# Bottle shaking arm for a demonstration table

**Who and why**
- An integrator is fitting out one customer's stage table. A baby bottle with a vitamin drink must be shaken, swung round, offered to a doll and let go, without hands.
- One unit a year.

**What it does**
- Holds a 240 ml baby bottle: 54 mm at the waist, 59 mm at its widest round part, 175 mm tall, two handles.
- Payload 120 g, bottle and contents. White contents must show at least 40 mm high.
- Shakes the bottle through at least 60 mm, 1.5 times a second, without touching the table.
- Swings at least 160° in 2.5 s.
- Pushes the bottle forward at least 180 mm within 1 s, to 500 mm or more from the swing axis. Push on the doll: 50 N at most.
- Releases the bottle completely.

**Where it fits**
- Folding table, top 25 mm thick. It may be drilled, but no hole may show from above.
- Foot on the table: 270 mm across at most. Height over the table: 350 mm at most, in any position.
- Knee room: equipment may reach 50 mm below the top's underside, apart from supply lines.
- Whole product 2.5 kg at most.
- Available: 12 V DC at 5 A, and clean air at 2 bar in 6 mm tube. Either or both may be used.

**Use**
- Dry room, 15 to 30 °C, up to 20 short shows a day.
- The audience stays out of reach.
- The operator needs a stop control at the rear. After a stop or power-up nothing moves until it is started by hand.
- Staff change the routine from a laptop by USB, without dismantling.

**Cost**
- Aim: €1,500 for bought parts and shop work. No moulds or press tools.

## Design

## What the bottle asks of the arm

The bottle, its fittings and a film of liquid weigh 79 g. Filling the belly 45 mm deep would add about 116 g (π/4 · 5.74² · 4.5 cm³), far over the 120 g payload. An off-white foam puck, 54 mm across and 45 mm tall, therefore gives the look of milk.

Four motions are needed: swing, shake, thrust and grip. The worst holding case is the arm at full reach. About the rear hinge I count the rod (0.18 kg at 0.43 m), claw (0.15 at 0.63), bottle (0.12 at 0.71), and cylinder body with sleeve (0.23 at 0.20). That makes 9.81 × 0.304 = 3.0 N·m. With the rod in it is 2.1 N·m.

## Four motions, and what drives them

| Motion | Chosen | Alternative | Why it loses |
|---|---|---|---|
| Thrust | Air cylinder, 20 bore, 200 stroke | Rack on a 270° servo | 180 mm in three quarters of a turn needs a 76 mm pinion on the rocking arm |
| Shake | Servo, crank and link | Servo straight on the hinge | 0.65 N·m rated against 3.0 |
| Swing | Ball ring, servo beside the axis, gears | Disc on the servo's shaft | The shaft would take the arm's 2.5 N·m tilt, or fight a second bearing |
| Grip | Toothed arms with idler links | Fingers fixed to the arms | The pads turn as they close and bear flat at one diameter only |

The cylinder's barrel is also the arm's beam. Hobby servos and laser-cut sheet serve the €1,500 aim; industrial gearmotors would not.

## Shaking without hitting the table

The hinge stands 55.5 mm over the table. The tube works from 3.5° to 11.5° above level. At the low end the bottle's rear edge hangs 55.5 + 477.5·sin 3.5° − 72·cos 3.5° = 13 mm over the table. Play and bending take an estimated 5 mm of that. The 8° moves the bottle 507 × 0.14 = 71 mm.

A crank of 18 and a link of 21 lift a post 114 mm ahead of the hinge. The ratio is at least 5.4, so the 2 N·m servo gives 3.5 N·m rated and 10.8 at stall. Shaking at 1.8 cycles a second with the rod in takes 2.1 + 0.084 kg·m² × 0.07 rad × 11.3² = 2.9 N·m. With the rod out it would take about 4.5, over the rating, so the routine shakes only with the rod in.

The hinge bracket is cut from 20 × 50 × 2 box tube and its cheeks are drilled in line. An M5 screw clamps them on a 16 mm sleeve, and the 15.8 mm cylinder eye turns on that.

## Swinging on a ring, not on a servo

A bought 160 mm ball ring carries the disc. The tilt of 2.5 N·m loads its worst ball like 4 × 2.5 / 0.136 = 74 N of plain weight. With the 14 N or so that it carries, that stays under 100 N on a 300 N ring; the doll's push back has still to be added. The servo drives through 14 and 19 teeth of module 2: 0.45 × 19/14 × 0.95 = 0.58 N·m rated. Inertia with the rod in is about 0.06 kg·m². Reaching 154°/s in 0.65 s takes 0.25 N·m plus friction. With the rod out the same move needs an estimated 0.66, so swinging also waits for the rod.

The range of 180° needs 244° at the servo, hence a 270° type. Rubber buffers meet a stop screw 2° past each end.

The fixed plate, the table top and four M4 studs form one clamp. The 240 mm disc hides the 110 mm hole and the four stud holes.

## Thrust and grip

At 2 bar the piston gives 0.2 × 314 = 63 N. Less 20 to 40 N of return spring and 6 to 8 N of friction, 15 to 37 N remains. A throttle sets 400 mm/s. The hexagon rod stops the claw from rolling. A 200 mm spring return is a special order, which a maker has yet to confirm.

The grip servo's rated 0.45 N·m gives 0.45 / (2 × 0.0226) = 10 N on each pad. With friction of 0.5 that holds 10 N; the shaken bottle asks 1.7 N. Pushing the doll asks 15 to 37 N, and there only the pads' curve helps the friction. The claw plate, at 0.6 of its yield under about 20 N on the bottle, would reach 1.1 at 37 N. Before it is built, the claw needs a rest behind the bottle and a thicker plate. The claw opens to 67 mm, past the handles' 59 mm ring.

## One of each: materials and processes

One unit a year rules out moulds. Of the 24 kinds of made piece, 15 are laser-cut from sheet, and holes that must locate something are finished in a jig.

| Pieces | Material | Process |
|---|---|---|
| Fixed plate, gears, arms, links, finger plates | Aluminium 5052-H32 | Laser-cut; locating holes drilled, reamed or tapped |
| Tray, servo mount, claw bracket, claw plate | Aluminium 5052-H32 | Laser-cut, bent |
| Disc | Galvanised steel DX51D, 1 mm | Spun over a mandrel, drilled |
| Rail | Aluminium 6061-T6 | Sawn, milled, anodised |
| Hinge bracket | Aluminium 6063-T6 box tube | Sawn, milled, drilled |
| Hinge sleeve; pivot sleeves | Stainless 303; brass C360 | Turned |
| Sleeve on the nose | Acetal | Turned |
| Post | PA12 | Nylon powder printing |
| Pads, stop sleeves | NBR | Laser-cut |
| Puck | Foam | Sawn |
| Control board | FR4 | Etched |

In steel, the fixed plate and tray alone would add about 0.5 kg. Cylinder, ring, servos, horns, valve, hose clip, buttons and fasteners are bought.

## Leads that follow the rod

The claw's lead runs back along the tube, through a 9 mm eye, and falls in a loop that holds the slack for the stroke. A 0.5 mm spring wire laced to it takes the pull and draws it back. Hose and leads drop through the disc at 45 mm radius, then through an arc slot in the fixed plate.

Under the table, a tray holds board, valve, stop and start buttons, with a USB window in the rear wall. All servos at stall draw 2 × 6 × 1.8 + 6.8 × 2.6 = 39 W. With converter losses and the valve I allow 48 W of the 60 available.

## Building and servicing it

1. Build up the fixed plate with stops, swing servo, pinion, ring and studs.
2. Screw rail, servo mount, wheel and hinge bracket to the disc; lower it into mesh and screw it to the ring.
3. Fit the shake servo, crank, link and post. Pin the cylinder, then tighten the hose clip last, so that the post lines up.
4. Build the claw on the bench and bolt it to its bracket on the rod.
5. Clamp the base to the table, hang the filled tray and lay the leads.

The shake servo's lead passes over the rail, so that servo can be changed with its plug on. The tray comes off with four screws.

## Check against the brief

| Target | Verdict |
|---|---|
| Payload 120 g | Met with the rod out: 3.0 N·m held against 3.5 rated |
| White contents 40 mm | Met, 45 mm, by the puck |
| Shake 60 mm, clear of the table | Met: 71 mm, 13 mm clear before play |
| 1.5 shakes a second | To be tested; 1.8 calculated |
| Swing 160° in 2.5 s | Range met, 180°; time to be tested, 1.7 s calculated |
| Thrust 180 mm in 1 s | Stroke met, 200 mm; time to be tested, 0.5 s set |
| Reach 500 mm | Met, 595 mm at the teat's tip with the arm at its steepest |
| Push under 50 N | 37 N calculated at 2 bar; to be tested once the claw is strengthened for it |
| Full release | Opening met, 67 over 59 mm; drop to be tested |
| Top 25 mm, holes hidden | Met |
| Foot 270 mm | Met, 240 mm; the lead's loop swings outside it, 162 mm from the axis |
| Height 350 mm | Met, 297 mm, rod out and tilted up |
| 50 mm under the top | Met, 40 mm |
| 2.5 kg | Met on a budget of 1.7 kg; the tray may bring it near 2.0, so weigh it |
| 12 V 5 A, 2 bar | Met, 48 W |
| Nothing moves until started by hand | After power-up: to be tested. After a stop: missed, as the arm sinks and the rod runs in |
| Stop control at the rear, routine by USB | Provided; to be tested |
| 20 shows a day, dry room | Servo life to be tested; joints are unsealed. 15 to 30 °C suits the plastics and rubber |
| €1,500, no moulds or press tools | Not costed; quotes are needed before release. Servos, sheet parts and a bought ring serve it; the spun disc still needs a mandrel |

Trade-offs I accept:
- The arm cannot carry a full bottle.
- The thrust has no position sensor, so the routine can only wait by time for the rod; that wait has to be measured.

Also still open:
- The post's 5 mm tongue takes the link's whole downward pull, and a servo stalled downward brings it close to its limit. A stall also brings the servo's mount close to yield. Both must be thickened, or the servo's current limited.
- In the fixed plate and the claw plate, two servo standoffs stand only 5 mm from the horn's hole, where 6 is the least, so they are pressed with a plug in it. If they don't hold on a trial piece, countersunk screws in 4.2 mm sleeves must replace them, as the 20 mm horn leaves the hole no room to shrink.

What I don't accept is that a stop brakes nothing: the arm sinks onto its rest pad, the rod runs in, and the bottle may drop. Before the model below is released for building, a stop must leave the servos holding and the cylinder's air shut in, even if staff have loaded a faulty routine, and how far the rod still creeps has to be tested. Two things have to be worked out for that. The valve vents the cylinder when its current goes, so a second one, closed at rest and tight against the cylinder's pressure, needs a place in the tray and a new run of hose. The servos must keep their power, and something that no routine can overrule must hold them where they stand, since a servo otherwise runs on to the last place it was sent. The model below doesn't have this yet: its stop still neither holds the servos nor shuts in the air.

design.py (build123d, millimetres) builds the pieces and their assembly, and ends with product, the parts list, where each made piece names the folder of its shop programs. Its other words: bodies: what moves as one, the first standing still; joins: how the copies of a body hold; joints: a tree, each at 0 in the pose drawn; stops: copies that meet at the end of a range; loops: pins that close a linkage; couples: gears, screws, belts and cables; cables: drawn only; order: each copy with the way it comes from, and how far; show: about six seconds of the product at work; stands: false if it is held, hung or bolted down; mounted: what a wall, door or bench holds; yearly: how many are made in a year; spec: the ratings, loads, sizes and flows of such a product; drives: what moves each axis; tools: tool points with their payload. Part 1 of 2:

FILE: design.py
"""Bottle shaking arm: an air cylinder on a turntable, rocked by a servo, with a linkage claw at its tip."""

import math

from build123d import *


# ---------------------------------------------------------------- stock and holes
SHEET = 2  # bent and flat aluminium
PLATE = 3  # toothed arms, pinion, links, claw bracket, servo mount
TRAY_T = 1.5
BEND_R = {TRAY_T: 1.5, SHEET: 2, PLATE: 4}  # inside radius
CLEAR = {3: 3.4, 4: 4.5, 5: 5.5, 8: 9}  # clearance holes
CLOSE = {3: 3.1, 4: 4.1, 5: 5.1}  # drilled holes in which the screws locate the piece
PITCH_OF = {3: 0.5, 4: 0.7, 5: 0.8, 8: 1.25}  # coarse threads
WASHER_T = {3: 0.5, 5: 1, 8: 1.6}
CLINCH_D, CLINCH_EDGE = 4.2, 6  # M3 self-clinching standoff: its hole, and from there to a free edge
STANDOFF_SHORT, STANDOFF_LONG = 8, 16
MODULE, PRESSURE_ANGLE, BACKLASH = 2, 20, 0.3  # all gears; their centres may close by 0.4

# ---------------------------------------------------------------- standard servo, 25-tooth spline
SERVO_L, SERVO_W, SERVO_EARS, SERVO_EAR_T = 40.4, 20, 54.5, 2.5
SERVO_UP, SERVO_DOWN = 10, 26.7  # case above and below the ears' underside
SERVO_MID = -10.1  # middle of the case, from the output
SERVO_END = SERVO_MID + SERVO_L / 2  # where the lead leaves
SERVO_LEAD_Z = 4 - SERVO_DOWN
SERVO_HOLES = [(SERVO_MID + x, y) for x in (-24.75, 24.75) for y in (-5, 5)]
SERVO_HOLE_D, SERVO_WINDOW = 4.4, SERVO_L + 0.6
SEAT_D, SEAT_BORE, SEAT_L = 8, 4.3, 12  # under a plate, the ears bear on spacers; the standoffs run on through them into the ear holes as pilots
SERVO_HANG = SEAT_L + SERVO_EAR_T
COLLAR_H, SPLINE_D, SPLINE_ROOT, SPLINE_TEETH, SPLINE_TOP = 1.6, 5.9, 5.4, 25, 15.4
HORN_TOP, HORN_D, HORN_T, HORN_HUB, HORN_H, HORN_R = 17, 20, 3, 9, 4.9, 7
HORN_HOLES = [(-HORN_R, 0), (HORN_R, 0)]
HORN_PILOT = 6.5  # round the horn's centre screw

# ---------------------------------------------------------------- base: the table top is clamped between the fixed plate and the tray's hangers
TABLE_T, TABLE_HOLE = 25, 110  # the top takes this one round hole on the swing axis, and a 9 mm hole at each of the ring's four outer holes
TRAY_Z = 2.2  # on the heads of its screws
HANGER_L, HANGER_AF, HANGER_THREAD = 35, 7, 10
PENNY_D, PENNY_T = 16, 1.2
TABLE = TRAY_Z + TRAY_T + HANGER_L + PENNY_T + TABLE_T
BASE_D, BASE_TOP = 164, TABLE + SHEET
STUD_L, STUD_IN_RING = TABLE_T + 15, 5.5
RING_OD, RING_SPLIT, RING_ID, RING_H, RING_STEP = 160, 136, 112, 6, 1
RING_OUTER_R, RING_INNER_R = 74, 62
RING_OUTER_ANGLES = (30, 150, 210, 330)
SWING = (-150, 30)  # the ends of the swing
PINION_TEETH, WHEEL_TEETH, WHEEL_T = 14, 19, 6  # the ring alone carries the disc; the servo only turns it
PINION_X = MODULE * (PINION_TEETH + WHEEL_TEETH) / 2
GROMMET_R, GROMMET_ANGLE, GROMMET_HOLE = TABLE_HOLE / 2 - 10, 209, 16
SLOT_W = 14  # arc slot for hose and leads
STOP_R, STOP_D, STOP_BORE, STOP_H = 93, 24, 8.5, 6  # rubber buffers for the stop screw behind the axis; 0.5 J squeezes one by 5
STOP_PIN_D, STOP_PIN_L = 5, 8
STOP_LEAD = 12  # degrees from the end of the swing to a buffer's centre; they meet after 2

# ---------------------------------------------------------------- tray under the table top
TRAY_W, TRAY_Y, TRAY_H, TRAY_CORNER = 144, (-75, 100), 35, 4
SHELF = TRAY_Z + STANDOFF_SHORT  # ends of its standoffs
BOARD_L, BOARD_W, BOARD_T, BOARD_Y, BOARD_CORNER = 104, 44, 1.6, 74, 4
BOARD_HOLES = [(x, y) for x in (-45, 45) for y in (-17, 17)]
BOARD_HOLE = 3.2
PLUGS = {"swing": (31, -17.5), "shake": (16, -17.5), "grip": (1, -17.5), "valve": (-33, -16.5), "supply": (-33, 16), "stop": (-10.5, 15.5), "start": (45, -7.5)}
USB_WINDOW, USB_Z = (20, 14), 16
VALVE_AT, VALVE_W, VALVE_L, VALVE_H, VALVE_COIL = (0, -50), 24, 24, 15, 26
VALVE_PORT, VALVE_HOLES = 16, [(8, -8), (8, 8)]
RELIEF_AT, RELIEF_BORE, RELIEF_LEG = (57, 90), 3.2, 9  # the clip that squeezes both cores of the supply lead and takes its pull
BUTTON_Z, BUTTON_PLAY = 18, 0.2  # both in the rear wall, toward the table's end
HALT_Y, HALT_D, HALT_COLLAR, HALT_HEAD, HALT_RISE, HALT_TRAVEL = -58, 16, 20, 30, 27, 4  # stop button
HALT_NECK, HALT_DEEP, HALT_TAB, HALT_TABS = 9.5, 28, 6, 13.3
START_Y, START_D, START_HEAD, START_CAP, START_TRAVEL = 18, 12, 14, 9, 1.5  # start button
START_NECK, START_DEEP, START_TAB, START_TABS = 12, 18, 5, 5

# ---------------------------------------------------------------- turning base
DISC_D, DISC_T, DISC_DECK_R, DISC_STEP, DISC_RIM, DISC_FILLET = 240, 1, 106, 1, 5, 3
DISC_BREAK = 0.3  # both edges of the trimmed rim
DISC_Z = BASE_TOP + RING_H + RING_STEP
DECK = DISC_Z + DISC_T
ANCHOR_ANGLE, ANCHOR_LEG = 240, 9  # the disc screw that holds the grip lead's clip; from there to the lead
RAIL_X, RAIL_W, RAIL_H = (-104, 79), 20, 10
RAIL_TOP = DECK + RAIL_H
HINGE_X, HINGE_H = -77, 35.5  # height over the rail
HINGE_Z = RAIL_TOP + HINGE_H
CHEEK_X, CHEEK_R, CHEEK_HEEL = (RAIL_X[0], -66), 7.5, 6
BRACKET_SCREWS = (-84, -72)
EYE_D, EYE_W = 8, 15.8  # the cylinder's rear eye: ISO 6432, 8 H9 and 16 d13
FORK_W, FORK_TUBE, FORK_WALL, FORK_CORNER = 20, 50, 2, 2.5  # the bracket is cut from box tube
FORK_GAP, EYE_PLAY = FORK_W - 2 * FORK_WALL, 0.03  # its cheeks are clamped on a sleeve

# ---------------------------------------------------------------- shake drive
PITCH = 7  # the tube above level
SHAKE = (3.5 - PITCH, 11.5 - PITCH)  # at the low end the bottle hangs 13 over the table; play and bending take 5 of that
CRANK_X, CRANK_H, CRANK_R = 33.4, 20.5, 18  # height over the deck
CRANK_Z = DECK + CRANK_H
PIVOT_D, PIVOT_L, PIVOT_FLANGE, PIVOT_LIP = 5, 3.8, 7, 0.5  # one sleeve for all pivots and pads; 0.3 of end play
PIVOT_PLAY, PIVOT_BORE = 0.05, 3.1
EYE_R = 4.5
MOUNT_Y = PIVOT_L / 2 + HORN_TOP  # the servo's ears bear here
MOUNT_X, FOOT_X, FOOT_Y, FOOT_TAPER_X, FOOT_SCREW_X = (-7, 53.5), -12, -46, 30, 26
RAIL_NOTCH = (FOOT_X - 0.5, MOUNT_X[1] + 0.5)  # takes the foot
LINK_L, LINK_W = 21, 5
POST_U, POST_V, POST_L, POST_W = 114, -19, 12, 11  # pin: along and under the tube's axis
CLIP_W, CLIP_T, CLIP_DROP, CLIP_R = 12, 0.7, 8, 9  # the band stands off for the post's printed tongue, which carries the link's whole pull
CLIP_U = POST_U + POST_L / 2
REST_X, REST_H = 51, 2  # without power the link sinks onto this pad, a quarter of a degree under the range

# ---------------------------------------------------------------- bought air cylinder; u runs along it from the hinge
BORE, BARREL_D, BARREL_U, BARREL_L, STROKE = 20, 24, 30, 300, 200  # bore and stroke
BARREL_END = BARREL_U + BARREL_L
CAP_D, CAP_U, TANG_D, TANG_U, TANG_CONE_U = 27, 14, 20, -9, 7
PORT_U, PORT_FLAT, PORT_D, PORT_PITCH, PORT_DRILL = 22, 11.5, 9.73, 0.907, 8.8  # G1/8, ISO 228
PORT_DEPTH, PORT_TAP, AIRWAY_D, VENT_D = 13, 8, 5, 3
ELBOW_TURN, ELBOW_AXIS, ELBOW_REACH = 240, 10, 22
FRONT_L, SPIGOT_L = 16, 10
PISTON_U = BARREL_U + SPIGOT_L
NOSE_D, NOSE_PITCH, NOSE_L, NOSE_RELIEF, NOSE_RELIEF_D = 22, 1.5, 20, 3, 19.7  # ISO 6432, M22 x 1.5
PISTON_D, PISTON_L, PISTON_NECK = 19.9, 20, 12
ROD_AF, ROD_PLAY, ROD_THREAD, ROD_NOSE, ROD_END = 8.2, 0.1, 8, 20, 421  # ISO 6432, M8 x 20
SHIM_T = 1.5
SLEEVE_U, SLEEVE_L = BARREL_END + FRONT_L + SHIM_T, 58  # covers the rod and its jam nut
SLEEVE_THREAD, SLEEVE_MINOR, SLEEVE_MINOR_D, SLEEVE_WAY = 20, 23, 20.4, 17

# ---------------------------------------------------------------- claw; v is the height over the tube's axis
UPRIGHT_U, UPRIGHT_W, UPRIGHT_V = 408, 30, (-16, 48)
UPRIGHT_WINDOW = (14, 16, 24)  # width, height, centre
GUARD_Y, GUARD_V, GUARD_ROOT, GUARD_L = -28.5, (5, 10), 16, 31
TIE_AT, TIE_LEG, TIE_BORE = (11, -12), 7.8, 3.2  # lead clip's screw on the guard; from there to the lead
FLANGE_W, FLANGE_SCREWS, FLANGE_SCREW_V = 28, (-7, 7), 43
GEAR_U, CLAW_V = 432, 33
TEETH, MESH_ANGLE = 14, 130
GEAR_Y = MODULE * TEETH / 2
ARM_L, ARM_W, ARM_ANGLE, ARM_RANGE = 32, 7, 45, (0, 80)
IDLER_AT = (21, 5.5)  # the idler link's fixed pivot
LINK_OFFSET = (IDLER_AT[0], IDLER_AT[1] - GEAR_Y)
FINGER_R, JAW_R, JAW_W, JAW_SPAN = 5, 33.5, 8, (66, 118)
PAD_T, PAD_SPAN, PAD_BITE = 4, 44, 0.2

# ---------------------------------------------------------------- bottle
BOTTLE_U, BOTTLE_V = 507, -72
BOTTLE_D, WAIST_D, NECK_D, BOTTLE_WALL = 59, 54, 37, 0.8
BELLY_Z, WAIST_Z, SHOULDER_Z, NECK_Z, BOTTLE_H = 44, 88, 123, 132, 153
HANDLE_Z, HANDLE_H, HANDLE_R, HANDLE_W, HANDLE_T, HANDLE_DROP, HANDLE_ANGLE = 113, 9, 44, 22, 3, 68, 47
CAP_RING_D, CAP_RING_H, CAP_RIM_D, CAP_RIM_H, TEAT_H = 44, 23, 46, 8, 22
PUCK_D, PUCK_H = 54, 45  # a full bottle is too heavy for the arm: the milk is a skin round this puck


# ================================================================ helpers
def polar(radius, angle):
    return (radius * math.cos(math.radians(angle)), radius * math.sin(math.radians(angle)))


def bar(p, rp, q, rq):
    """Two circles and the straight flanks between them."""
    way = math.degrees(math.atan2(q[1] - p[1], q[0] - p[0]))
    open_by = math.degrees(math.acos((rp - rq) / math.dist(p, q)))
    on = lambda centre, r, angle: Vector(centre) + Vector(polar(r, way + angle))
    with BuildSketch(mode=Mode.PRIVATE) as outline:
        with BuildLine():
            ThreePointArc(on(p, rp, open_by), on(p, rp, 180), on(p, rp, -open_by))
            Line(on(p, rp, -open_by), on(q, rq, -open_by))
            ThreePointArc(on(q, rq, -open_by), on(q, rq, 0), on(q, rq, open_by))
            Line(on(q, rq, open_by), on(p, rp, open_by))
        make_face()
    return outline.sketch


def half_section(*points):
    """The (radius, z) outline of a round piece."""
    with BuildSketch(Plane.XZ, mode=Mode.PRIVATE) as outline:
        Polygon(*points, align=None)
    return outline.sketch


def angle_section(plane, corner, foot_to, height, t):
    """A sheet of thickness t along x = corner .. foot_to, bent up at the corner."""
    way, r = math.copysign(1, foot_to - corner), BEND_R[t]
    centre = corner + way * (r + t)
    with BuildSketch(plane, mode=Mode.PRIVATE) as outline:
        with BuildLine():
            Polyline((centre, 0), (foot_to, 0), (foot_to, t), (centre, t))
            RadiusArc((centre, t), (corner + way * t, r + t), way * r)
            Polyline((corner + way * t, r + t), (corner + way * t, height), (corner, height), (corner, r + t))
            RadiusArc((corner, r + t), (centre, 0), -way * (r + t))
        make_face()
    return outline.sketch


def gear_tooth(teeth):
    """One involute tooth along x, with radial flanks down to the centre."""
    pitch = MODULE * teeth / 2
    base, tip = pitch * math.cos(math.radians(PRESSURE_ANGLE)), pitch + MODULE
    involute = lambda r: math.tan(math.acos(base / r)) - math.acos(base / r)
    half = lambda r: math.degrees((math.pi * MODULE - BACKLASH) / (4 * pitch) + involute(pitch) - involute(r))
    with BuildSketch(mode=Mode.PRIVATE) as tooth:
        with BuildLine():
            for side in (-1, 1):
                Polyline((0, 0), polar(base, side * half(base)))
                ThreePointArc(*[polar(r, side * half(r)) for r in (base, pitch + MODULE / 4, tip)])
            Line(polar(tip, -half(tip)), polar(tip, half(tip)))
        make_face()
    return tooth.sketch


UP = (Align.CENTER, Align.CENTER, Align.MIN)
DOWN = (Align.CENTER, Align.CENTER, Align.MAX)

GROMMET_AT = polar(GROMMET_R, GROMMET_ANGLE)
RING_OUTER_HOLES = [polar(RING_OUTER_R, a) for a in RING_OUTER_ANGLES]
RING_INNER_HOLES = [polar(RING_INNER_R, a) for a in range(0, 360, 60)]
ANCHOR_AT = polar(RING_INNER_R, ANCHOR_ANGLE)
STOP_PINS = [polar(-STOP_R, SWING[0] - STOP_LEAD), polar(-STOP_R, SWING[1] + STOP_LEAD)]
SWING_POSTS = [(PINION_X + x, y) for x, y in SERVO_HOLES]
BOARD_POSTS = [(x, BOARD_Y + y) for x, y in BOARD_HOLES]
VALVE_POSTS = [(VALVE_AT[0] + x, VALVE_AT[1] + y) for x, y in VALVE_HOLES]
TRAY_POSTS = [*BOARD_POSTS, *VALVE_POSTS, RELIEF_AT]
CLAW_POSTS = [(y, -GEAR_Y - x) for x, y in SERVO_HOLES]
ELBOW = Vector(0, GEAR_Y) + Vector(polar(ARM_L, ARM_ANGLE))  # the far finger's first pivot, from the gears' middle
JAW_CENTRE = Vector(BOTTLE_U - GEAR_U, 0) - ELBOW  # the bottle's axis, from that pivot
PAD_SCREW = JAW_CENTRE + Vector(0, JAW_R)
CLAW_PIVOTS = [(0, GEAR_Y), (IDLER_AT[0], -IDLER_AT[1]), IDLER_AT]
FINGER_HOLES = [(0, 0), LINK_OFFSET, (PAD_SCREW.X, PAD_SCREW.Y)]


# ================================================================ made pieces: base
def make_fixed_plate():
    with BuildPart() as plate:
        with BuildSketch() as outline:
            Circle(BASE_D / 2)
            for at in STOP_PINS:
                add(bar((0, 0), STOP_D, at, STOP_D / 2))
            fillet([v for v in outline.vertices() if v.Y and abs(math.hypot(v.X, v.Y) - BASE_D / 2) < 0.01], 6)
            SlotArc(Edge.make_circle(GROMMET_R, start_angle=GROMMET_ANGLE + SWING[0], end_angle=GROMMET_ANGLE + SWING[1]), SLOT_W, mode=Mode.SUBTRACT)
        extrude(amount=SHEET)
        for d, places in ((HORN_D + 1, [(PINION_X, 0)]), (CLOSE[4], RING_OUTER_HOLES), (CLINCH_D, SWING_POSTS), (STOP_PIN_D, STOP_PINS)):
            with Locations(*places):
                Hole(d / 2)
    return plate.part


def make_stop_sleeve():
    with BuildPart() as sleeve:
        Cylinder(STOP_D / 2, STOP_H, align=UP)
        Hole(STOP_BORE / 2)
    return sleeve.part


def gear(teeth):
    """A whole wheel, with a tooth along -x."""
    root, tooth = MODULE * (teeth / 2 - 1.25), gear_tooth(teeth)
    with BuildSketch(mode=Mode.PRIVATE) as outline:
        Circle(root)
        with PolarLocations(0, teeth, 180):
            add(tooth)
        fillet([v for v in outline.vertices() if abs(v.Y) > 0.01 and abs(math.hypot(v.X, v.Y) - root) < 0.01], 0.3 * MODULE)
    return outline.sketch


def make_swing_pinion():
    with BuildPart() as pinion:
        extrude(gear(PINION_TEETH), amount=PLATE, dir=(0, 0, 1))
        Hole(HORN_PILOT / 2)
        with Locations(*HORN_HOLES):
            Hole(CLOSE[3] / 2)
    return pinion.part


def make_swing_wheel():
    with BuildPart() as wheel:
        extrude(gear(WHEEL_TEETH), amount=WHEEL_T, dir=(0, 0, 1))
        with Locations(*HORN_HOLES):
            Hole(3 / 2)
    return wheel.part


def make_tray():
    with BuildPart() as tray:
        extrude(angle_section(Plane.XZ.offset(-TRAY_Y[0]), TRAY_W / 2, 0, TRAY_H, TRAY_T), amount=TRAY_Y[1] - TRAY_Y[0], dir=(0, 1, 0))
        mirror(about=Plane.YZ)
        fillet(tray.edges().filter_by(Axis.X).group_by(Axis.Z)[-1], TRAY_CORNER)
        with BuildSketch(Plane.YZ.offset(-TRAY_W / 2)):
            for y, d in ((HALT_Y, HALT_D), (START_Y, START_D)):
                with Locations((y, BUTTON_Z)):
                    Circle((d + BUTTON_PLAY) / 2)
            with Locations((BOARD_Y, USB_Z)):
                RectangleRounded(*USB_WINDOW, 3)
        extrude(amount=TRAY_T, mode=Mode.SUBTRACT)
        for d, places in ((CLEAR[4], RING_OUTER_HOLES), (CLINCH_D, TRAY_POSTS)):
            with Locations(*places):
                Hole(d / 2)
    return tray.part


def make_control_board():
    with BuildPart() as board:
        with BuildSketch():
            RectangleRounded(BOARD_L, BOARD_W, BOARD_CORNER)
        extrude(amount=BOARD_T)
        with Locations(*BOARD_HOLES):
            Hole(BOARD_HOLE / 2)
    return board.part


DISC_HOLES = [*[(at, CLOSE[4]) for at in RING_INNER_HOLES], *[(at, CLOSE[3]) for at in HORN_HOLES],
              ((FOOT_SCREW_X, 0), CLEAR[4]), ((-STOP_R, 0), CLEAR[5]), (GROMMET_AT, GROMMET_HOLE)]
DISC_PROFILE = [(0, DISC_T), (DISC_DECK_R, DISC_T), (DISC_DECK_R + 2 * DISC_STEP, DISC_T - DISC_STEP), (DISC_D / 2, DISC_T - DISC_STEP - 0.5), (DISC_D / 2, DISC_T - DISC_RIM)]


def make_disc():
    with BuildPart() as disc:
        with BuildSketch(Plane.XZ):
            with BuildLine():
                FilletPolyline(*DISC_PROFILE, radius=DISC_FILLET)
                Polyline(DISC_PROFILE[-1], (0, DISC_T - DISC_RIM), DISC_PROFILE[0])
            make_face()
        revolve(axis=Axis.Z)
        offset(amount=-DISC_T, openings=disc.faces().sort_by(Axis.Z)[0])
        chamfer(disc.edges().group_by(Axis.Z)[0], DISC_BREAK)
        Hole(HORN_PILOT / 2)
        for at, d in DISC_HOLES:
            with Locations(at):
                Hole(d / 2)
    return disc.part


RAIL_HOLES = {CLEAR[4]: (-RING_INNER_R, FOOT_SCREW_X, RING_INNER_R), CLEAR[3]: (-HORN_R, HORN_R)}
RAIL_TAPS = {4: BRACKET_SCREWS, 5: (-STOP_R,)}


def make_rail():
    with BuildPart() as rail:
        with Locations((sum(RAIL_X) / 2, 0)):
            Box(RAIL_X[1] - RAIL_X[0], RAIL_W, RAIL_H, align=UP)
        with Locations((sum(RAIL_NOTCH) / 2, 0)):
            Box(RAIL_NOTCH[1] - RAIL_NOTCH[0], RAIL_W, PLATE, align=UP, mode=Mode.SUBTRACT)
        for d, places in (*RAIL_HOLES.items(), *RAIL_TAPS.items()):
            with Locations(*[(x, 0) for x in places]):
                Hole(d / 2)
    return rail.part


# From the pin: where the cheeks' rear and front slopes start, and at what angles they meet the round top
CHEEK_FEET = [(CHEEK_X[0] - HINGE_X, CHEEK_HEEL - HINGE_H), (CHEEK_X[1] - HINGE_X, -CHEEK_R)]
CHEEK_TOUCH = [math.degrees(math.atan2(z, x) + turn * math.acos(CHEEK_R / math.hypot(x, z))) for (x, z), turn in zip(CHEEK_FEET, (-1, 1))]


def make_hinge_bracket():
    (rear, front), ends = CHEEK_FEET, [polar(CHEEK_R, angle) for angle in CHEEK_TOUCH]
    with BuildPart() as bracket:
        with BuildSketch(Plane.XZ.shift_origin((HINGE_X, 0, HINGE_H))):
            with BuildLine():
                Polyline(ends[0], rear, (rear[0], -HINGE_H), (front[0], -HINGE_H), front, ends[1])
                ThreePointArc(ends[1], (0, CHEEK_R), ends[0])
            make_face()
            Circle(CLOSE[5] / 2, mode=Mode.SUBTRACT)
        extrude(amount=FORK_W / 2, both=True)
        with Locations((sum(CHEEK_X) / 2, 0, FORK_WALL)):
            Box(CHEEK_X[1] - CHEEK_X[0], FORK_GAP, FORK_TUBE, align=UP, mode=Mode.SUBTRACT)
        fillet(bracket.edges().filter_by(Axis.X).group_by(Axis.Z)[1], FORK_CORNER - FORK_WALL)
        fillet(bracket.edges().filter_by(Axis.X).group_by(Axis.Z)[0], FORK_CORNER)
        with Locations(*[(x, 0, FORK_WALL) for x in BRACKET_SCREWS]):
            Hole(CLEAR[4] / 2, FORK_WALL)
    return bracket.part


def make_hinge_sleeve():
    with BuildPart() as sleeve:
        Cylinder((EYE_D - EYE_PLAY) / 2, FORK_GAP, align=UP)
        chamfer(sleeve.edges().filter_by(GeomType.CIRCLE), 0.3)
        Hole(CLOSE[5] / 2)
    return sleeve.part


def make_servo_mount():
    """A foot under the rail and two legs for the servo's ears; the gap between the legs runs through the bend."""
    back, top, bend = MOUNT_Y + PLATE, CRANK_H + SERVO_W / 2, PLATE + BEND_R[PLATE]
    with BuildPart() as mount:
        extrude(angle_section(Plane.YZ.offset(FOOT_X), back, FOOT_Y, top, PLATE), amount=MOUNT_X[1] - FOOT_X, dir=(1, 0, 0))
        with BuildSketch() as plan:
            Polygon((FOOT_X, FOOT_Y), (FOOT_TAPER_X, FOOT_Y), (MOUNT_X[1], -RAIL_W), (MOUNT_X[1], back), (MOUNT_X[0], back),
                    (MOUNT_X[0], back - bend - 2), (FOOT_X, 0), align=None)
            fillet(plan.vertices().filter_by_position(Axis.Y, FOOT_Y, -RAIL_W), 6)
            with Locations((CRANK_X + SERVO_MID, back)):
                RectangleRounded(SERVO_WINDOW, 2 * (bend + 2), 1.5, mode=Mode.SUBTRACT)
        extrude(amount=top, mode=Mode.INTERSECT)
        with BuildSketch(Plane.XZ.offset(-back)):
            with Locations(*[(CRANK_X + x, CRANK_H + z) for x, z in SERVO_HOLES]):
                Circle(CLEAR[3] / 2)
        extrude(amount=PLATE, mode=Mode.SUBTRACT)
        with Locations(*HORN_HOLES):
            Hole(CLEAR[3] / 2)
        with Locations((FOOT_SCREW_X, 0)):
            Hole(4 / 2)
    return mount.part


def make_link(length):
    with BuildPart() as link:
        with BuildSketch() as outline:
            with Locations((length / 2, 0)):
                Rectangle(length, LINK_W)
            with Locations((0, 0), (length, 0)):
                Circle(EYE_R)
            fillet([v for v in outline.vertices() if abs(abs(v.Y) - LINK_W / 2) < 0.01], 2)
        extrude(amount=PLATE)
        with Locations((0, 0), (length, 0)):
            Hole(PIVOT_D / 2)
    return link.part


def make_shake_link():
    return make_link(LINK_L)


def make_pivot_sleeve():
    with BuildPart() as sleeve:
        Cylinder(PIVOT_FLANGE / 2, PIVOT_LIP, align=UP)
        Cylinder((PIVOT_D - PIVOT_PLAY) / 2, PIVOT_L, align=UP)
        chamfer(sleeve.edges().group_by(Axis.Z)[-1], 0.2)
        Hole(PIVOT_BORE / 2)
    return sleeve.part


def make_post():
    """Lies along z with the tube's axis; the fork is below it and the clip passes over the tongue."""
    with BuildPart() as post:
        with BuildSketch(Plane.YZ) as side:
            with Locations((POST_V / 2 - EYE_R / 2, 0)):
                Rectangle(EYE_R - POST_V, POST_L)
            fillet(side.vertices().group_by(Axis.X)[0], EYE_R)
            with Locations((POST_V, 0)):
                Circle(CLEAR[3] / 2, mode=Mode.SUBTRACT)
        extrude(amount=POST_W / 2, both=True)
        with Locations((0, POST_V - 1)):
            Box(PIVOT_L, 2 * EYE_R + 3, POST_L, mode=Mode.SUBTRACT)
        with BuildSketch(Plane.XY.offset(POST_L / 2)):
            with Locations((0, -CLIP_DROP)):
                Circle(CLIP_R)
            Rectangle(POST_W, 2 * BARREL_D, mode=Mode.INTERSECT)
        extrude(amount=CLIP_W + 1)
        Cylinder(BARREL_D / 2, 4 * CLIP_W, mode=Mode.SUBTRACT)
    return post.part


def make_sleeve():
    with BuildPart() as sleeve:
        Cylinder(CAP_D / 2, SLEEVE_L, align=UP)
        chamfer(sleeve.edges().filter_by(GeomType.CIRCLE), 0.5)
        Cylinder(NOSE_D / 2, SLEEVE_THREAD, align=UP, mode=Mode.SUBTRACT)
        Cylinder(SLEEVE_MINOR_D / 2, SLEEVE_MINOR, align=UP, mode=Mode.SUBTRACT)
        with Locations((0, 0, SLEEVE_L)):
            CounterSinkHole(SLEEVE_WAY / 2, SLEEVE_WAY / 2 + 0.5, counter_sink_angle=90)
    return sleeve.part


# ================================================================ made pieces: claw
def make_claw_bracket():
    """Square to the rod: y is up. The guard reaches forward past the servo's near end and takes the lead's clip."""
    half, (low, top) = UPRIGHT_W / 2, UPRIGHT_V
    with BuildPart() as bracket:
        extrude(angle_section(Plane.XZ.offset(-low), GUARD_Y, half, GUARD_L, PLATE), amount=top - low, dir=(0, 1, 0))
        with BuildSketch() as face:
            Polygon((GUARD_Y, low), (half, low), (half, top), (-half, top), (-half, GUARD_V[1]), (GUARD_Y, GUARD_V[1]), align=None)
            fillet(face.vertices().filter_by_position(Axis.X, -half, half), 4)
            with Locations((0, UPRIGHT_WINDOW[2])):
                RectangleRounded(*UPRIGHT_WINDOW[:2], 4, mode=Mode.SUBTRACT)
        extrude(amount=GUARD_L, mode=Mode.INTERSECT)
        with BuildSketch(Plane.YZ.offset(GUARD_Y)) as notch:
            Polygon((low - 5, GUARD_ROOT), (GUARD_V[0], GUARD_ROOT), (GUARD_V[0], GUARD_L + 5), (low - 5, GUARD_L + 5), align=None)
            fillet(notch.vertices(), 2)
            with Locations(TIE_AT[::-1]):
                Circle(3 / 2)
        extrude(amount=PLATE, mode=Mode.SUBTRACT)
        Hole(CLEAR[8] / 2)
        with Locations(*[(x, FLANGE_SCREW_V) for x in FLANGE_SCREWS]):
            Hole(CLEAR[3] / 2)
    return bracket.part


def make_claw_plate():
    """The origin lies midway between the two toothed arms. Pivot and flange screws stand in tapped holes, as studs."""
    back, top, half = UPRIGHT_U + PLATE - GEAR_U, UPRIGHT_V[1] - CLAW_V, FLANGE_W / 2
    waist, nose, ear = 15, IDLER_AT[0] + 5, 10
    near, far = CLAW_POSTS[2][1] - CLINCH_EDGE, CLAW_POSTS[0][1] + CLINCH_EDGE
    with BuildPart() as plate:
        extrude(angle_section(Plane.XZ.offset(-near), back, nose, top, SHEET), amount=far - near, dir=(0, 1, 0))
        with BuildSketch() as plan:
            Polygon((back, -half), (-waist, -half), (-waist, -half - 6), (-ear, near), (ear, near), (waist, -half - 6), (nose, -ear), (nose, ear),
                    (ear, far), (-ear, far), (-waist, half), (back, half), align=None)
            fillet(plan.vertices().filter_by_position(Axis.X, -ear, nose), 4)
        extrude(amount=top, mode=Mode.INTERSECT)
        fillet(plate.edges().filter_by(Axis.X).group_by(Axis.Z)[-1], 3)
        with Locations((0, -GEAR_Y)):
            Hole(HORN_D / 2 + 0.5)
        with Locations(*CLAW_PIVOTS):
            Hole(3 / 2)
        with Locations(*CLAW_POSTS):
            Hole(CLINCH_D / 2)
        with Locations(Plane.YZ.offset(back + SHEET)):
            with Locations(*[(y, FLANGE_SCREW_V - CLAW_V) for y in FLANGE_SCREWS]):
                Hole(3 / 2, SHEET)
    return plate.part


def toothed_arm(teeth):
    """An arm along x on a gear sector; teeth gives each tooth's place, in pitches from the middle of the mesh."""
    root, tooth = GEAR_Y - 1.25 * MODULE, gear_tooth(TEETH)
    with BuildSketch(mode=Mode.PRIVATE) as outline:
        Circle(root)
        for k in teeth:
            add(tooth, rotation=MESH_ANGLE + k * 360 / TEETH)
        with Locations((ARM_L / 2, 0)):
            Rectangle(ARM_L, ARM_W)
        with Locations((ARM_L, 0)):
            Circle(EYE_R)
        fillet([v for v in outline.vertices() if v.X > 0 and abs(abs(v.Y) - ARM_W / 2) < 0.01], 3)
        fillet([v for v in outline.vertices() if v.Y > -ARM_W and v.X < root / 2 and abs(math.hypot(v.X, v.Y) - root) < 0.01], 0.3 * MODULE)
    return outline.sketch


def make_driving_arm():
    with BuildPart() as arm:
        extrude(toothed_arm(range(-2, 3)), amount=PLATE, dir=(0, 0, 1))
        Hole(HORN_PILOT / 2)
        with Locations(*HORN_HOLES):
            Hole(CLOSE[3] / 2)
        with Locations((ARM_L, 0)):
            Hole(PIVOT_D / 2)
    return arm.part


def make_driven_arm():
    with BuildPart() as arm:
        extrude(toothed_arm([k + 0.5 for k in range(-3, 3)]), amount=PLATE, dir=(0, 0, 1))
        with Locations((0, 0), (ARM_L, 0)):
            Hole(PIVOT_D / 2)
    return arm.part


def make_idler_link():
    return make_link(ARM_L)


def finger(hole):
    knee = JAW_CENTRE + Vector(polar(JAW_R, JAW_SPAN[1]))
    with BuildPart() as plate:
        with BuildSketch():
            add(bar((0, 0), FINGER_R, LINK_OFFSET, FINGER_R))
            add(bar(LINK_OFFSET, FINGER_R, (knee.X, knee.Y), JAW_W / 2))
            SlotArc(Edge.make_circle(JAW_R, Plane(JAW_CENTRE), *JAW_SPAN), JAW_W)
        extrude(amount=SHEET)
        with Locations(*FINGER_HOLES):
            Hole(hole / 2)
    return plate.part


def make_finger_plate():
    return finger(CLEAR[3])


def make_lower_finger_plate():
    """Tapped, so that its screws stand as studs while the rest is stacked on them."""
    return finger(3)


def make_pad():
    """The origin is the bottle's axis."""
    with BuildPart() as pad:
        with BuildSketch() as outline:
            Circle(JAW_R + JAW_W / 2)
            Circle(WAIST_D / 2 - PAD_BITE, mode=Mode.SUBTRACT)
            Polygon((0, 0), polar(2 * JAW_R, 90 - PAD_SPAN / 2), polar(2 * JAW_R, 90 + PAD_SPAN / 2), align=None, mode=Mode.INTERSECT)
            fillet(outline.vertices(), 1.5)
        extrude(amount=PAD_T)
        with Locations((0, JAW_R)):
            Hole(PIVOT_D / 2)
    return pad.part


def make_puck():
    with BuildPart() as puck:
        Cylinder(PUCK_D / 2, PUCK_H, align=UP)
    return puck.part


# ================================================================ bought pieces
def make_screw(d, length, head):
    across, high = {"socket": {5: (8.5, 5)}, "pan": {3: (5.6, 2.4)}, "button": {3: (5.7, 1.65), 4: (7.6, 2.2), 5: (9.5, 2.75)}}[head][d]
    with BuildPart() as screw:
        Cylinder(across / 2, high, align=UP)
        fillet(screw.edges().group_by(Axis.Z)[-1], high * (0.1 if head == "socket" else 0.6))
        Cylinder(d / 2, length, align=DOWN)
        chamfer(screw.edges().group_by(Axis.Z)[0], 0.12 * d)
        with BuildSketch(Plane.XY.offset(high)):
            if head == "pan":
                Rectangle(d, d / 4)
                Rectangle(d / 4, d)
            else:
                RegularPolygon(d / 3, 6, major_radius=False)
        extrude(amount=-0.55 * high, mode=Mode.SUBTRACT)
    return screw.part


def make_nut(d, flats, hexagon, total):
    with BuildPart() as nut:
        with BuildSketch():
            RegularPolygon(flats / 2, 6, major_radius=False)
        extrude(amount=hexagon)
        Cylinder(0.47 * flats, total, align=UP)
        Hole(d / 2)
    return nut.part


def make_ring(bore, outside, length):
    with BuildPart() as ring:
        Cylinder(outside / 2, length, align=UP)
        Hole(bore / 2)
    return ring.part


def make_stop_pin():
    with BuildPart() as stud:
        Cylinder(STOP_PIN_D / 2, STOP_PIN_L, align=UP)
        chamfer(stud.edges().group_by(Axis.Z)[-1], 0.6)
    return stud.part


def make_table_stud():
    with BuildPart() as stud:
        Cylinder(4 / 2, STUD_L, align=DOWN)
        chamfer(stud.edges().group_by(Axis.Z)[0], 0.5)
    return stud.part


def make_hanger():
    with BuildPart() as hanger:
        with BuildSketch():
            RegularPolygon(HANGER_AF / 2, 6, major_radius=False)
        extrude(amount=HANGER_L)
        with Locations((0, 0, 0), (0, 0, HANGER_L - HANGER_THREAD)):
            Cylinder(4 / 2, HANGER_THREAD, align=UP, mode=Mode.SUBTRACT)
    return hanger.part


def make_rear_cap():
    """The hinge is x, the port is on top at +y."""
    with BuildPart() as cap:
        revolve(half_section((0, TANG_U), (TANG_D / 2 - 3, TANG_U), (TANG_D / 2, TANG_U + 3), (TANG_D / 2, TANG_CONE_U), (CAP_D / 2, CAP_U),
                             (CAP_D / 2, BARREL_U), (BORE / 2, BARREL_U), (BORE / 2, PISTON_U), (0, PISTON_U)), Axis.Z)
        with Locations((EYE_W / 2 + CAP_D / 2, 0, CAP_U), (-EYE_W / 2 - CAP_D / 2, 0, CAP_U)):
            Box(CAP_D, CAP_D, CAP_U - TANG_U, align=DOWN, mode=Mode.SUBTRACT)
        with Locations((0, PORT_FLAT + CAP_D / 2, BARREL_U)):
            Box(CAP_D, CAP_D, BARREL_U, align=DOWN, mode=Mode.SUBTRACT)
        with Locations(Plane.YZ):
            Hole(EYE_D / 2)
        with Locations(Plane((0, PORT_FLAT, PORT_U), z_dir=(0, 1, 0))):
            CounterBoreHole(PORT_DRILL / 2, PORT_D / 2, PORT_TAP, PORT_DEPTH)
        with Locations((0, 0, PORT_U)):
            Cylinder(AIRWAY_D / 2, PISTON_U - PORT_U, align=UP, mode=Mode.SUBTRACT)
    return cap.part


def make_front_cap():
    """It guides the hexagon rod; the spring's side breathes through the vent underneath."""
    major, tip = NOSE_D / 2, FRONT_L + NOSE_L
    with BuildPart() as cap:
        revolve(half_section((0, -SPIGOT_L), (BORE / 2, -SPIGOT_L), (BORE / 2, 0), (CAP_D / 2, 0), (CAP_D / 2, FRONT_L), (NOSE_RELIEF_D / 2, FRONT_L),
                             (NOSE_RELIEF_D / 2, FRONT_L + NOSE_RELIEF), (major, FRONT_L + NOSE_RELIEF), (major, tip - 1), (major - 1, tip), (0, tip)), Axis.Z)
        chamfer(cap.edges().filter_by(GeomType.CIRCLE).filter_by(lambda e: e.radius == CAP_D / 2), 0.3)
        with BuildSketch():
            RegularPolygon((ROD_AF + ROD_PLAY) / 2, 6, major_radius=False)
        extrude(amount=tip, both=True, mode=Mode.SUBTRACT)
        with Locations((0, -BORE / 2 + 2.5, -SPIGOT_L)):
            Cylinder(1, SPIGOT_L + FRONT_L / 2, align=UP, mode=Mode.SUBTRACT)
        with Locations(Plane((0, -CAP_D / 2, FRONT_L / 2), z_dir=(0, -1, 0))):
            Hole(VENT_D / 2, (CAP_D - BORE) / 2 + 4)
    return cap.part


def make_piston_rod():
    # With its piston, and the neck that ends the stroke; seals, bumpers and return spring are left out
    shoulder = ROD_END - ROD_NOSE - PISTON_U
    with BuildPart() as rod:
        with BuildSketch():
            RegularPolygon(ROD_AF / 2, 6, major_radius=False)
        extrude(amount=shoulder)
        Cylinder(PISTON_D / 2, PISTON_L, align=UP)
        Cylinder(PISTON_NECK / 2, BARREL_L - 2 * SPIGOT_L - STROKE, align=UP)
        with Locations((0, 0, shoulder)):
            Cylinder(ROD_THREAD / 2, ROD_NOSE, align=UP)
        chamfer(rod.edges().group_by(Axis.Z)[-1], 0.8)
    return rod.part


def make_grommet():
    with BuildPart() as grommet:
        with Locations((0, 0, DISC_T + 1), (0, 0, -1)):
            Cylinder(GROMMET_HOLE / 2 + 2.5, 2)
        fillet(grommet.edges().filter_by(GeomType.CIRCLE), 0.8)
        Cylinder(GROMMET_HOLE / 2, DISC_T, align=UP)
        Hole(GROMMET_HOLE / 2 - 2)
    return grommet.part


def make_rest_pad():
    with BuildPart() as pad:
        Cone(3.4, 4, REST_H, align=DOWN)
    return pad.part


def make_turntable(outside, bore, holes):
    with BuildPart() as ring:
        Cylinder(outside / 2, RING_H, align=UP)
        Hole(bore / 2)
        chamfer(ring.edges().filter_by(GeomType.CIRCLE), 0.4)
        with Locations(*holes):
            Hole(4 / 2)
    return ring.part


def make_servo_case():
    """The ears' underside is z = 0 and the output is the z axis."""
    with BuildPart() as case:
        with BuildSketch(Plane.XY.offset(-SERVO_DOWN)):
            with Locations((SERVO_MID, 0)):
                RectangleRounded(SERVO_L, SERVO_W, 1)
        extrude(amount=SERVO_DOWN + SERVO_UP)
        chamfer(case.edges().group_by(Axis.Z)[-1], 0.6)
        for z in (-4, 7 - SERVO_DOWN):  # seams between lid, middle and floor
            with BuildSketch(Plane.XY.offset(z)):
                with Locations((SERVO_MID, 0)):
                    Rectangle(SERVO_L + 1, SERVO_W + 1)
                    RectangleRounded(SERVO_L - 0.5, SERVO_W - 0.5, 0.8, mode=Mode.SUBTRACT)
            extrude(amount=0.3, mode=Mode.SUBTRACT)
        with BuildSketch():
            with Locations((SERVO_MID, 0)):
                RectangleRounded(SERVO_EARS, SERVO_W - 1, 1.6)
            with Locations(*SERVO_HOLES):
                Circle(SERVO_HOLE_D / 2, mode=Mode.SUBTRACT)
            with Locations(*[(x + math.copysign(2, x), y) for x, y in SERVO_HOLES]):
                Rectangle(4, 2.4, mode=Mode.SUBTRACT)
        extrude(amount=SERVO_EAR_T)
        with BuildSketch(Plane.XY.offset(SERVO_UP)):
            Circle(6.5)
            with Locations((-8, 0)):
                Circle(5)
        extrude(amount=COLLAR_H)
        with Locations((0, 0, SERVO_UP + COLLAR_H)):
            Hole(SPLINE_D / 2 + 0.05, 6)
        with Locations(Plane((SERVO_MID, 0, -SERVO_DOWN), z_dir=(0, 0, -1))):
            with GridLocations(SERVO_L - 6, SERVO_W - 6, 2, 2):
                Hole(1.8, 1)  # the case's own screws
    return case.part


def spline_section():
    with BuildSketch(Plane.XY.offset(SPLINE_TOP), mode=Mode.PRIVATE) as outline:
        Polygon(*[polar((SPLINE_D, SPLINE_ROOT)[k % 2] / 2, 180 * k / SPLINE_TEETH) for k in range(2 * SPLINE_TEETH)], align=None)
    return outline.sketch


def make_servo_output():
    with BuildPart() as output:
        with Locations((0, 0, SERVO_UP + COLLAR_H)):
            Cylinder(SPLINE_D / 2, 5.9, align=DOWN)
        extrude(spline_section(), amount=SERVO_UP + COLLAR_H - SPLINE_TOP)
        with Locations((0, 0, SPLINE_TOP)):
            Hole(3 / 2, 6)
    return output.part


def make_horn(crank=False):
    """Drawn where it sits on the servo: a disc, or an arm along x."""
    with BuildPart() as horn:
        with BuildSketch(Plane.XY.offset(HORN_TOP)):
            if crank:
                add(bar((0, 0), HORN_HUB / 2 + 0.5, (CRANK_R, 0), PIVOT_FLANGE / 2))
            else:
                Circle(HORN_D / 2)
        extrude(amount=-(HORN_H - 1.4 if crank else HORN_T), dir=(0, 0, 1))
        with Locations((0, 0, HORN_TOP)):
            Cylinder(HORN_HUB / 2, HORN_H, align=DOWN)
        extrude(spline_section(), amount=-HORN_H, mode=Mode.SUBTRACT)
        Cylinder(3.2 / 2, HORN_TOP, align=UP, mode=Mode.SUBTRACT)
        with Locations(*([(CRANK_R, 0)] if crank else HORN_HOLES)):
            Cylinder(3 / 2, HORN_TOP, align=UP, mode=Mode.SUBTRACT)
    return horn.part


def make_valve():
    """Supply at -y and outlet at +y take 6 mm tube; the coil lies at +x, and the exhaust is a sintered plug at -x."""
    with BuildPart() as valve:
        with Locations((4, 0)):
            Box(VALVE_L, VALVE_W, VALVE_H, align=UP)
        with Locations((4 + (VALVE_L + VALVE_COIL) / 2, 0)):
            Box(VALVE_COIL, VALVE_W - 6, VALVE_H, align=UP)
        fillet(valve.edges().filter_by(Axis.X), 1)
        with Locations(*[Plane((0, side * VALVE_PORT, VALVE_H / 2), z_dir=(0, side, 0)) for side in (-1, 1)]):
            Cylinder(5, VALVE_PORT - VALVE_W / 2, align=DOWN)
            Hole(6 / 2, 13)
        with Locations(Plane((4 - VALVE_L / 2, 0, VALVE_H / 2), z_dir=(-1, 0, 0))):
            Cylinder(3.5, 3, align=UP)
        with Locations(*VALVE_HOLES):
            Hole(3.2 / 2)
    return valve.part


def make_stop_button_body():
    """The panel's front is z = 0, for both buttons."""
    with BuildPart() as body:
        Cylinder(HALT_COLLAR / 2, 5, align=UP)
        fillet(body.edges().group_by(Axis.Z)[-1], 1.2)
        Cylinder(HALT_D / 2, HALT_NECK, align=DOWN)
        with Locations((0, 0, 5)):
            Hole(6.7, HALT_TRAVEL + 1)
    return body.part


def make_stop_button_head():
    with BuildPart() as head:
        with Locations((0, 0, HALT_RISE)):
            Cylinder(HALT_HEAD / 2, 14, align=DOWN)
        fillet(head.edges().group_by(Axis.Z)[-1], 7)
        fillet(head.edges().group_by(Axis.Z)[0], 1.5)
        with Locations((0, 0, HALT_TRAVEL)):
            Cylinder(6.6, HALT_RISE / 2, align=UP)
    return head.part


def make_stop_button_contacts():
    with BuildPart() as contacts:
        with Locations((0, 0, -HALT_NECK)):
            Box(HALT_COLLAR, HALT_COLLAR, 6, align=DOWN)
            fillet(contacts.edges().filter_by(Axis.Z), 2)
            Box(17.8, 17.3, HALT_DEEP - HALT_NECK, align=DOWN)
        with Locations((0, 0, -HALT_DEEP)):
            with GridLocations(HALT_TABS, 0, 2, 1):
                Box(0.5, 2.8, HALT_TAB, align=DOWN)
    return contacts.part


def make_start_button_body():
    with BuildPart() as body:
        Cylinder(START_HEAD / 2, 1.5, align=UP)
        chamfer(body.edges().group_by(Axis.Z)[-1], 0.8)
        Cylinder(START_D / 2, START_NECK, align=DOWN)
        Cylinder(START_D / 2 - 1, START_DEEP, align=DOWN)
        with Locations((0, 0, -START_DEEP)):
            with GridLocations(START_TABS, 0, 2, 1):
                Box(0.5, 2.2, START_TAB, align=DOWN)
        with Locations((0, 0, 1.5)):
            Hole(START_CAP / 2 + 0.1, 2.5 + START_TRAVEL)
    return body.part


def make_start_button_cap():
    with BuildPart() as cap:
        with Locations((0, 0, -1)):
            Cylinder(START_CAP / 2, 2.8, align=UP)
        fillet(cap.edges().group_by(Axis.Z)[-1], 0.25)
    return cap.part


def make_throttle_stud():
    """G1/8 below z = 0; the needle's knob is on top."""
    with BuildPart() as stud:
        Cylinder(PORT_D / 2, 6, align=DOWN)
        with BuildSketch():
            RegularPolygon(6.5, 6, major_radius=False)
        extrude(amount=3.5)
        Cylinder(4, 17, align=UP)
        with BuildSketch(Plane.XY.offset(17)):
            Circle(5)
            with PolarLocations(5.2, 16):
                Circle(0.5, mode=Mode.SUBTRACT)
        extrude(amount=4)
        with Locations((0, 0, ELBOW_AXIS + 2)):
            Cylinder(2, ELBOW_AXIS + 8, align=DOWN, mode=Mode.SUBTRACT)
        with Locations(Plane((4, 0, ELBOW_AXIS), z_dir=(1, 0, 0))):
            Hole(1.5, 4)
    return stud.part


def make_throttle_body():
    with BuildPart() as body:
        with Locations((0, 0, ELBOW_AXIS)):
            Cylinder(6.5, 13)
        with Locations(Plane((ELBOW_REACH, 0, ELBOW_AXIS), z_dir=(1, 0, 0))):
            Cylinder(5.5, 1.2, align=DOWN)  # release collar
            Cylinder(4, 3, align=DOWN)
            with Locations((0, 0, -3)):
                Cylinder(5.5, ELBOW_REACH - 3, align=DOWN)
            CounterBoreHole(1.5, 3, 14, ELBOW_REACH)
        Cylinder(4, 2 * ELBOW_AXIS, align=UP, mode=Mode.SUBTRACT)
    return body.part


def make_hose_clip():
    """Round the barrel and the post's tongue; the worm stands on the near side and the spare band curls up over the tube."""
    r = BARREL_D / 2
    with BuildPart() as clip:
        extrude(bar((0, 0), r + CLIP_T, (0, -CLIP_DROP), CLIP_R + CLIP_T), amount=CLIP_W, dir=(0, 0, 1))
        with BuildSketch():
            with BuildLine():
                outer = ThreePointArc((-r - 2, 6), (-r - 2, 26), (-6, 44))
                inner = ThreePointArc((-r - 2 + CLIP_T, 6), (-r - 2 + CLIP_T, 26), (-6 + CLIP_T, 44 - CLIP_T / 2))
                Line(outer @ 0, inner @ 0)
                Line(outer @ 1, inner @ 1)
            make_face()
            with Locations((-r - 2, 1)):
                Rectangle(5, 14)
        extrude(amount=CLIP_W)
        with Locations(Plane((-r - 5.5, 8, CLIP_W / 2), z_dir=(0, 1, 0))):
            Cylinder(4.2, 14, align=DOWN)
            Cylinder(2.2, 2, align=UP)
        with BuildSketch(Plane((-r - 5.5, -6, CLIP_W / 2), x_dir=(0, 0, 1), z_dir=(0, -1, 0))):
            RegularPolygon(3.5, 6, major_radius=False)
        extrude(amount=6)
        with Locations((-r - 5.5, -12, CLIP_W / 2)):
            Box(1.2, 3, CLIP_W, mode=Mode.SUBTRACT)  # the worm's slot
        extrude(bar((0, 0), r, (0, -CLIP_DROP), CLIP_R), amount=CLIP_W, dir=(0, 0, 1), mode=Mode.SUBTRACT)
    return clip.part


EYE_U, EYE_V, EYE_BORE = CLIP_U + CLIP_W + 2, 18.5, 9  # the lead slides through this eye as the rod runs out, and its small plug passes

SPLICE_SOCKET, SPLICE_PLUG = (11, 10, 6), (6, 8, 4)  # three poles at 2.54, lying flat


def make_lead_eye():
    with BuildPart() as tie:
        with BuildSketch():
            Circle(BARREL_D / 2 + 1.1)
            with Locations((0, EYE_V)):
                Circle(EYE_BORE / 2 + 1.5)
            with Locations((0, BARREL_D / 2 + 1.5)):
                Rectangle(6, 3)
            with Locations((0, EYE_V)):
                Circle(EYE_BORE / 2, mode=Mode.SUBTRACT)
            Circle(BARREL_D / 2, mode=Mode.SUBTRACT)
        extrude(amount=3.6)
    return tie.part


def make_lead_clip(bore, leg, screw=3):
    """Its legs lie on z = 0 about the screw; the lead runs along y."""
    with BuildPart() as clip:
        with BuildSketch(Plane.XZ):
            with Locations((leg / 2 - 2, 1)):
                Rectangle(leg + 4, 2)
            with Locations((leg, bore / 2 + 1)):
                Circle(bore / 2 + 1)
                Circle(bore / 2, mode=Mode.SUBTRACT)
        extrude(amount=4, both=True)
        Hole(screw / 2 + 0.1)
    return clip.part


def make_plug(length, width, height):
    with BuildPart() as plug:
        Box(length, width, height)
        fillet(plug.edges().filter_by(Axis.X), 0.8)
        with Locations(Plane.YZ):
            Hole(3 / 2)
    return plug.part


def make_bottle():
    with BuildPart() as bottle:
        with BuildSketch(Plane.XZ):
            with BuildLine():
                FilletPolyline((0, 0), (BOTTLE_D / 2, 0), (BOTTLE_D / 2, BELLY_Z), (WAIST_D / 2, WAIST_Z), (WAIST_D / 2, SHOULDER_Z + 1), (NECK_D / 2, NECK_Z), (NECK_D / 2, BOTTLE_H), radius=3)
                Polyline((NECK_D / 2, BOTTLE_H), (0, BOTTLE_H), (0, 0))
            make_face()
        revolve(axis=Axis.Z)
        offset(amount=-BOTTLE_WALL, openings=bottle.faces().sort_by(Axis.Z)[-1])
    return bottle.part


def make_handles():
    top = HANDLE_Z + HANDLE_H
    with BuildPart() as handle:
        with BuildSketch(Plane.XZ):
            with BuildLine():
                outer = FilletPolyline((WAIST_D / 2 - 3, top), (HANDLE_R, top - 1), (HANDLE_R, top - HANDLE_DROP), radius=11)
                inner = FilletPolyline((WAIST_D / 2 - 3, top - HANDLE_T), (HANDLE_R - HANDLE_T, top - 1 - HANDLE_T), (HANDLE_R - HANDLE_T, top - HANDLE_DROP), radius=8)
                Line(outer @ 0, inner @ 0)
                Line(outer @ 1, inner @ 1)
            make_face()
        extrude(amount=HANDLE_W / 2, both=True)
        fillet(handle.edges().filter_by(Axis.X).group_by(Axis.Z)[0], HANDLE_W / 2 - 1)
    with BuildPart() as ring:
        with Locations((0, 0, HANDLE_Z)):
            Cylinder(BOTTLE_D / 2, HANDLE_H, align=UP)
        for side in (-1, 1):
            add(handle.part, rotation=(0, 0, side * HANDLE_ANGLE))
        Cylinder(WAIST_D / 2, top, align=UP, mode=Mode.SUBTRACT)
    return ring.part


def make_bottle_collar():
    top = BOTTLE_H + 3.5
    with BuildPart() as collar:
        with Locations((0, 0, top)):
            Cone(CAP_RING_D / 2 + 0.5, CAP_RING_D / 2 - 0.5, CAP_RING_H, align=DOWN)
        fillet(collar.edges().group_by(Axis.Z)[-1], 3)
        with Locations((0, 0, top - CAP_RING_H)):
            Cylinder(CAP_RIM_D / 2, CAP_RIM_H, align=UP)
        fillet(collar.edges().filter_by(GeomType.CIRCLE).filter_by(lambda e: e.radius == CAP_RIM_D / 2), 0.6)
        Cylinder(NECK_D / 2, BOTTLE_H + 1.5, align=UP, mode=Mode.SUBTRACT)
        Hole(12.5)
    return collar.part


def make_teat():
    with BuildPart() as teat:
        with BuildSketch(Plane.XZ):
            with BuildLine():
                Polyline((12.5, 4), (12.5, 1.5), (NECK_D / 2, 1.5), (NECK_D / 2, 0), (11, 0), (11, 4))
                for wall in (0, 1.5):
                    ThreePointArc((12.5 - wall, 4), (10.5 - wall, 8 - wall / 2), (7 - wall, 10.5 - wall))
                    ThreePointArc((7 - wall, 10.5 - wall), (5 - wall, 13), (4.7 - wall, TEAT_H - 4.7))
                    RadiusArc((4.7 - wall, TEAT_H - 4.7), (0, TEAT_H - wall), wall - 4.7)
                Line((0, TEAT_H), (0, TEAT_H - 1.5))
            make_face()
        revolve(axis=Axis.Z)
    return teat.part


# ================================================================ places
FLIP = Rot(180, 0, 0)
FACING = Rot(90, 0, 0)  # z toward the near side, y up
ARM = Pos(HINGE_X, 0, HINGE_Z) * Rot(0, -PITCH, 0)
CLAW = ARM * Pos(GEAR_U, 0, CLAW_V)
BOTTLE = ARM * Pos(BOTTLE_U, 0, BOTTLE_V)


def along(u):
    """On the tube's axis: z runs forward and y is up."""
    return ARM * Pos(u, 0, 0) * Location(Plane.YZ)


def point(place, x=0, y=0, z=0):
    return [round(v, 3) for v in (place * Pos(x, y, z)).position]


def way(place, x, y, z):
    return [round(v, 5) for v in (place * Pos(x, y, z)).position - place.position]


POST_PIN = (ARM * Pos(POST_U, 0, POST_V)).position
CRANK_SPAN = math.hypot(POST_PIN.X - CRANK_X, POST_PIN.Z - CRANK_Z)
CRANK_ANGLE = math.degrees(math.atan2(POST_PIN.Z - CRANK_Z, POST_PIN.X - CRANK_X) - math.acos((CRANK_R**2 + CRANK_SPAN**2 - LINK_L**2) / (2 * CRANK_R * CRANK_SPAN)))
SWING_SERVO = Pos(PINION_X, 0, TABLE - SERVO_HANG)
PINION = SWING_SERVO * Pos(0, 0, HORN_TOP)
SHAKE_SERVO = Pos(CRANK_X, MOUNT_Y, CRANK_Z) * FACING
GRIP_SERVO = CLAW * Pos(0, -GEAR_Y, -SERVO_HANG) * Rot(0, 0, -90)
CRANK = SHAKE_SERVO * Rot(0, 0, CRANK_ANGLE)
CRANK_PIN = (CRANK * Pos(CRANK_R, 0, HORN_TOP)).position
LINK = Pos(CRANK_PIN) * FACING * Rot(0, 0, math.degrees(math.atan2(POST_PIN.Z - CRANK_PIN.Z, POST_PIN.X - CRANK_PIN.X)))
HINGE = Pos(HINGE_X, 0, HINGE_Z) * FACING
BOARD = Pos(0, BOARD_Y, SHELF)
VALVE = Pos(*VALVE_AT, SHELF)
STOP_BUTTON, START_BUTTON = (Location(Plane((-TRAY_W / 2, y, TRAY_Z + BUTTON_Z), x_dir=(0, 1, 0), z_dir=(-1, 0, 0))) for y in (HALT_Y, START_Y))
THROTTLE = ARM * Pos(PORT_U, 0, PORT_FLAT) * Rot(0, 0, ELBOW_TURN)
LEAD_CLIP = along(UPRIGHT_U) * Pos(GUARD_Y, TIE_AT[1], TIE_AT[0]) * Location(Plane((0, 0, 0), x_dir=(0, 1, 0), z_dir=(-1, 0, 0)))
RELIEF = Pos(*RELIEF_AT, SHELF)
ANCHOR = Pos(*ANCHOR_AT, DECK) * Rot(0, 0, 180)
SPLICE = ARM * Pos(246, -19, 6) * Rot(0, 14, 0)
SIDES = (-1, 1)  # near, far
MOVING_Z = SHEET + PIVOT_LIP  # underside of toothed arms and idler links
UPPER_Z = SHEET + PIVOT_L  # underside of the upper finger plates


def flat(side, x, y, z, thickness, turn=0):
    """A flat claw piece, given for the far side; on the near side it is turned over."""
    return CLAW * Pos(0, 0, z + thickness / 2) * (FLIP if side < 0 else Pos()) * Pos(x, y, -thickness / 2) * Rot(0, 0, turn)


def claw_pivot(side, at):
    return CLAW * Pos(at.X, side * at.Y)


DRIVING = CLAW * Pos(0, -GEAR_Y, MOVING_Z) * Rot(0, 0, -ARM_ANGLE)
FIXED_PIVOTS = [CLAW * Pos(*at) for at in CLAW_PIVOTS]
FINGER_PIVOTS = [claw_pivot(s, at) for s in SIDES for at in (ELBOW, ELBOW + Vector(LINK_OFFSET))]
PAD_SCREWS = [claw_pivot(s, ELBOW + PAD_SCREW) for s in SIDES]
FLANGE_BOLTS = [along(UPRIGHT_U) * Pos(x, FLANGE_SCREW_V) for x in FLANGE_SCREWS]
HORNS = [SWING_SERVO, GRIP_SERVO * Rot(0, 0, 90 - ARM_ANGLE)]
HUNG_EARS = [servo * Pos(*at) for servo in (SWING_SERVO, GRIP_SERVO) for at in SERVO_HOLES]
SHAKE_EARS = [SHAKE_SERVO * Pos(*at) for at in SERVO_HOLES]

if __name__ == "__main__":
    servo_case, servo_output, disc_horn = make_servo_case(), make_servo_output(), make_horn()
    standoff_short, standoff_long = make_ring(3, CLINCH_D, STANDOFF_SHORT), make_ring(3, CLINCH_D, STANDOFF_LONG)
    pan_8, pan_12, pan_16, pan_20 = (make_screw(3, length, "pan") for length in (8, 12, 16, 20))
    button_m3_6, button_m3_16 = (make_screw(3, length, "button") for length in (6, 16))
    button_m4_6, button_m4_8, button_m4_10, button_m4_16 = (make_screw(4, length, "button") for length in (6, 8, 10, 16))
    washer_m3, washer_m5, penny_washer = make_ring(3.2, 7, WASHER_T[3]), make_ring(5.3, 10, WASHER_T[5]), make_ring(4.3, PENNY_D, PENNY_T)
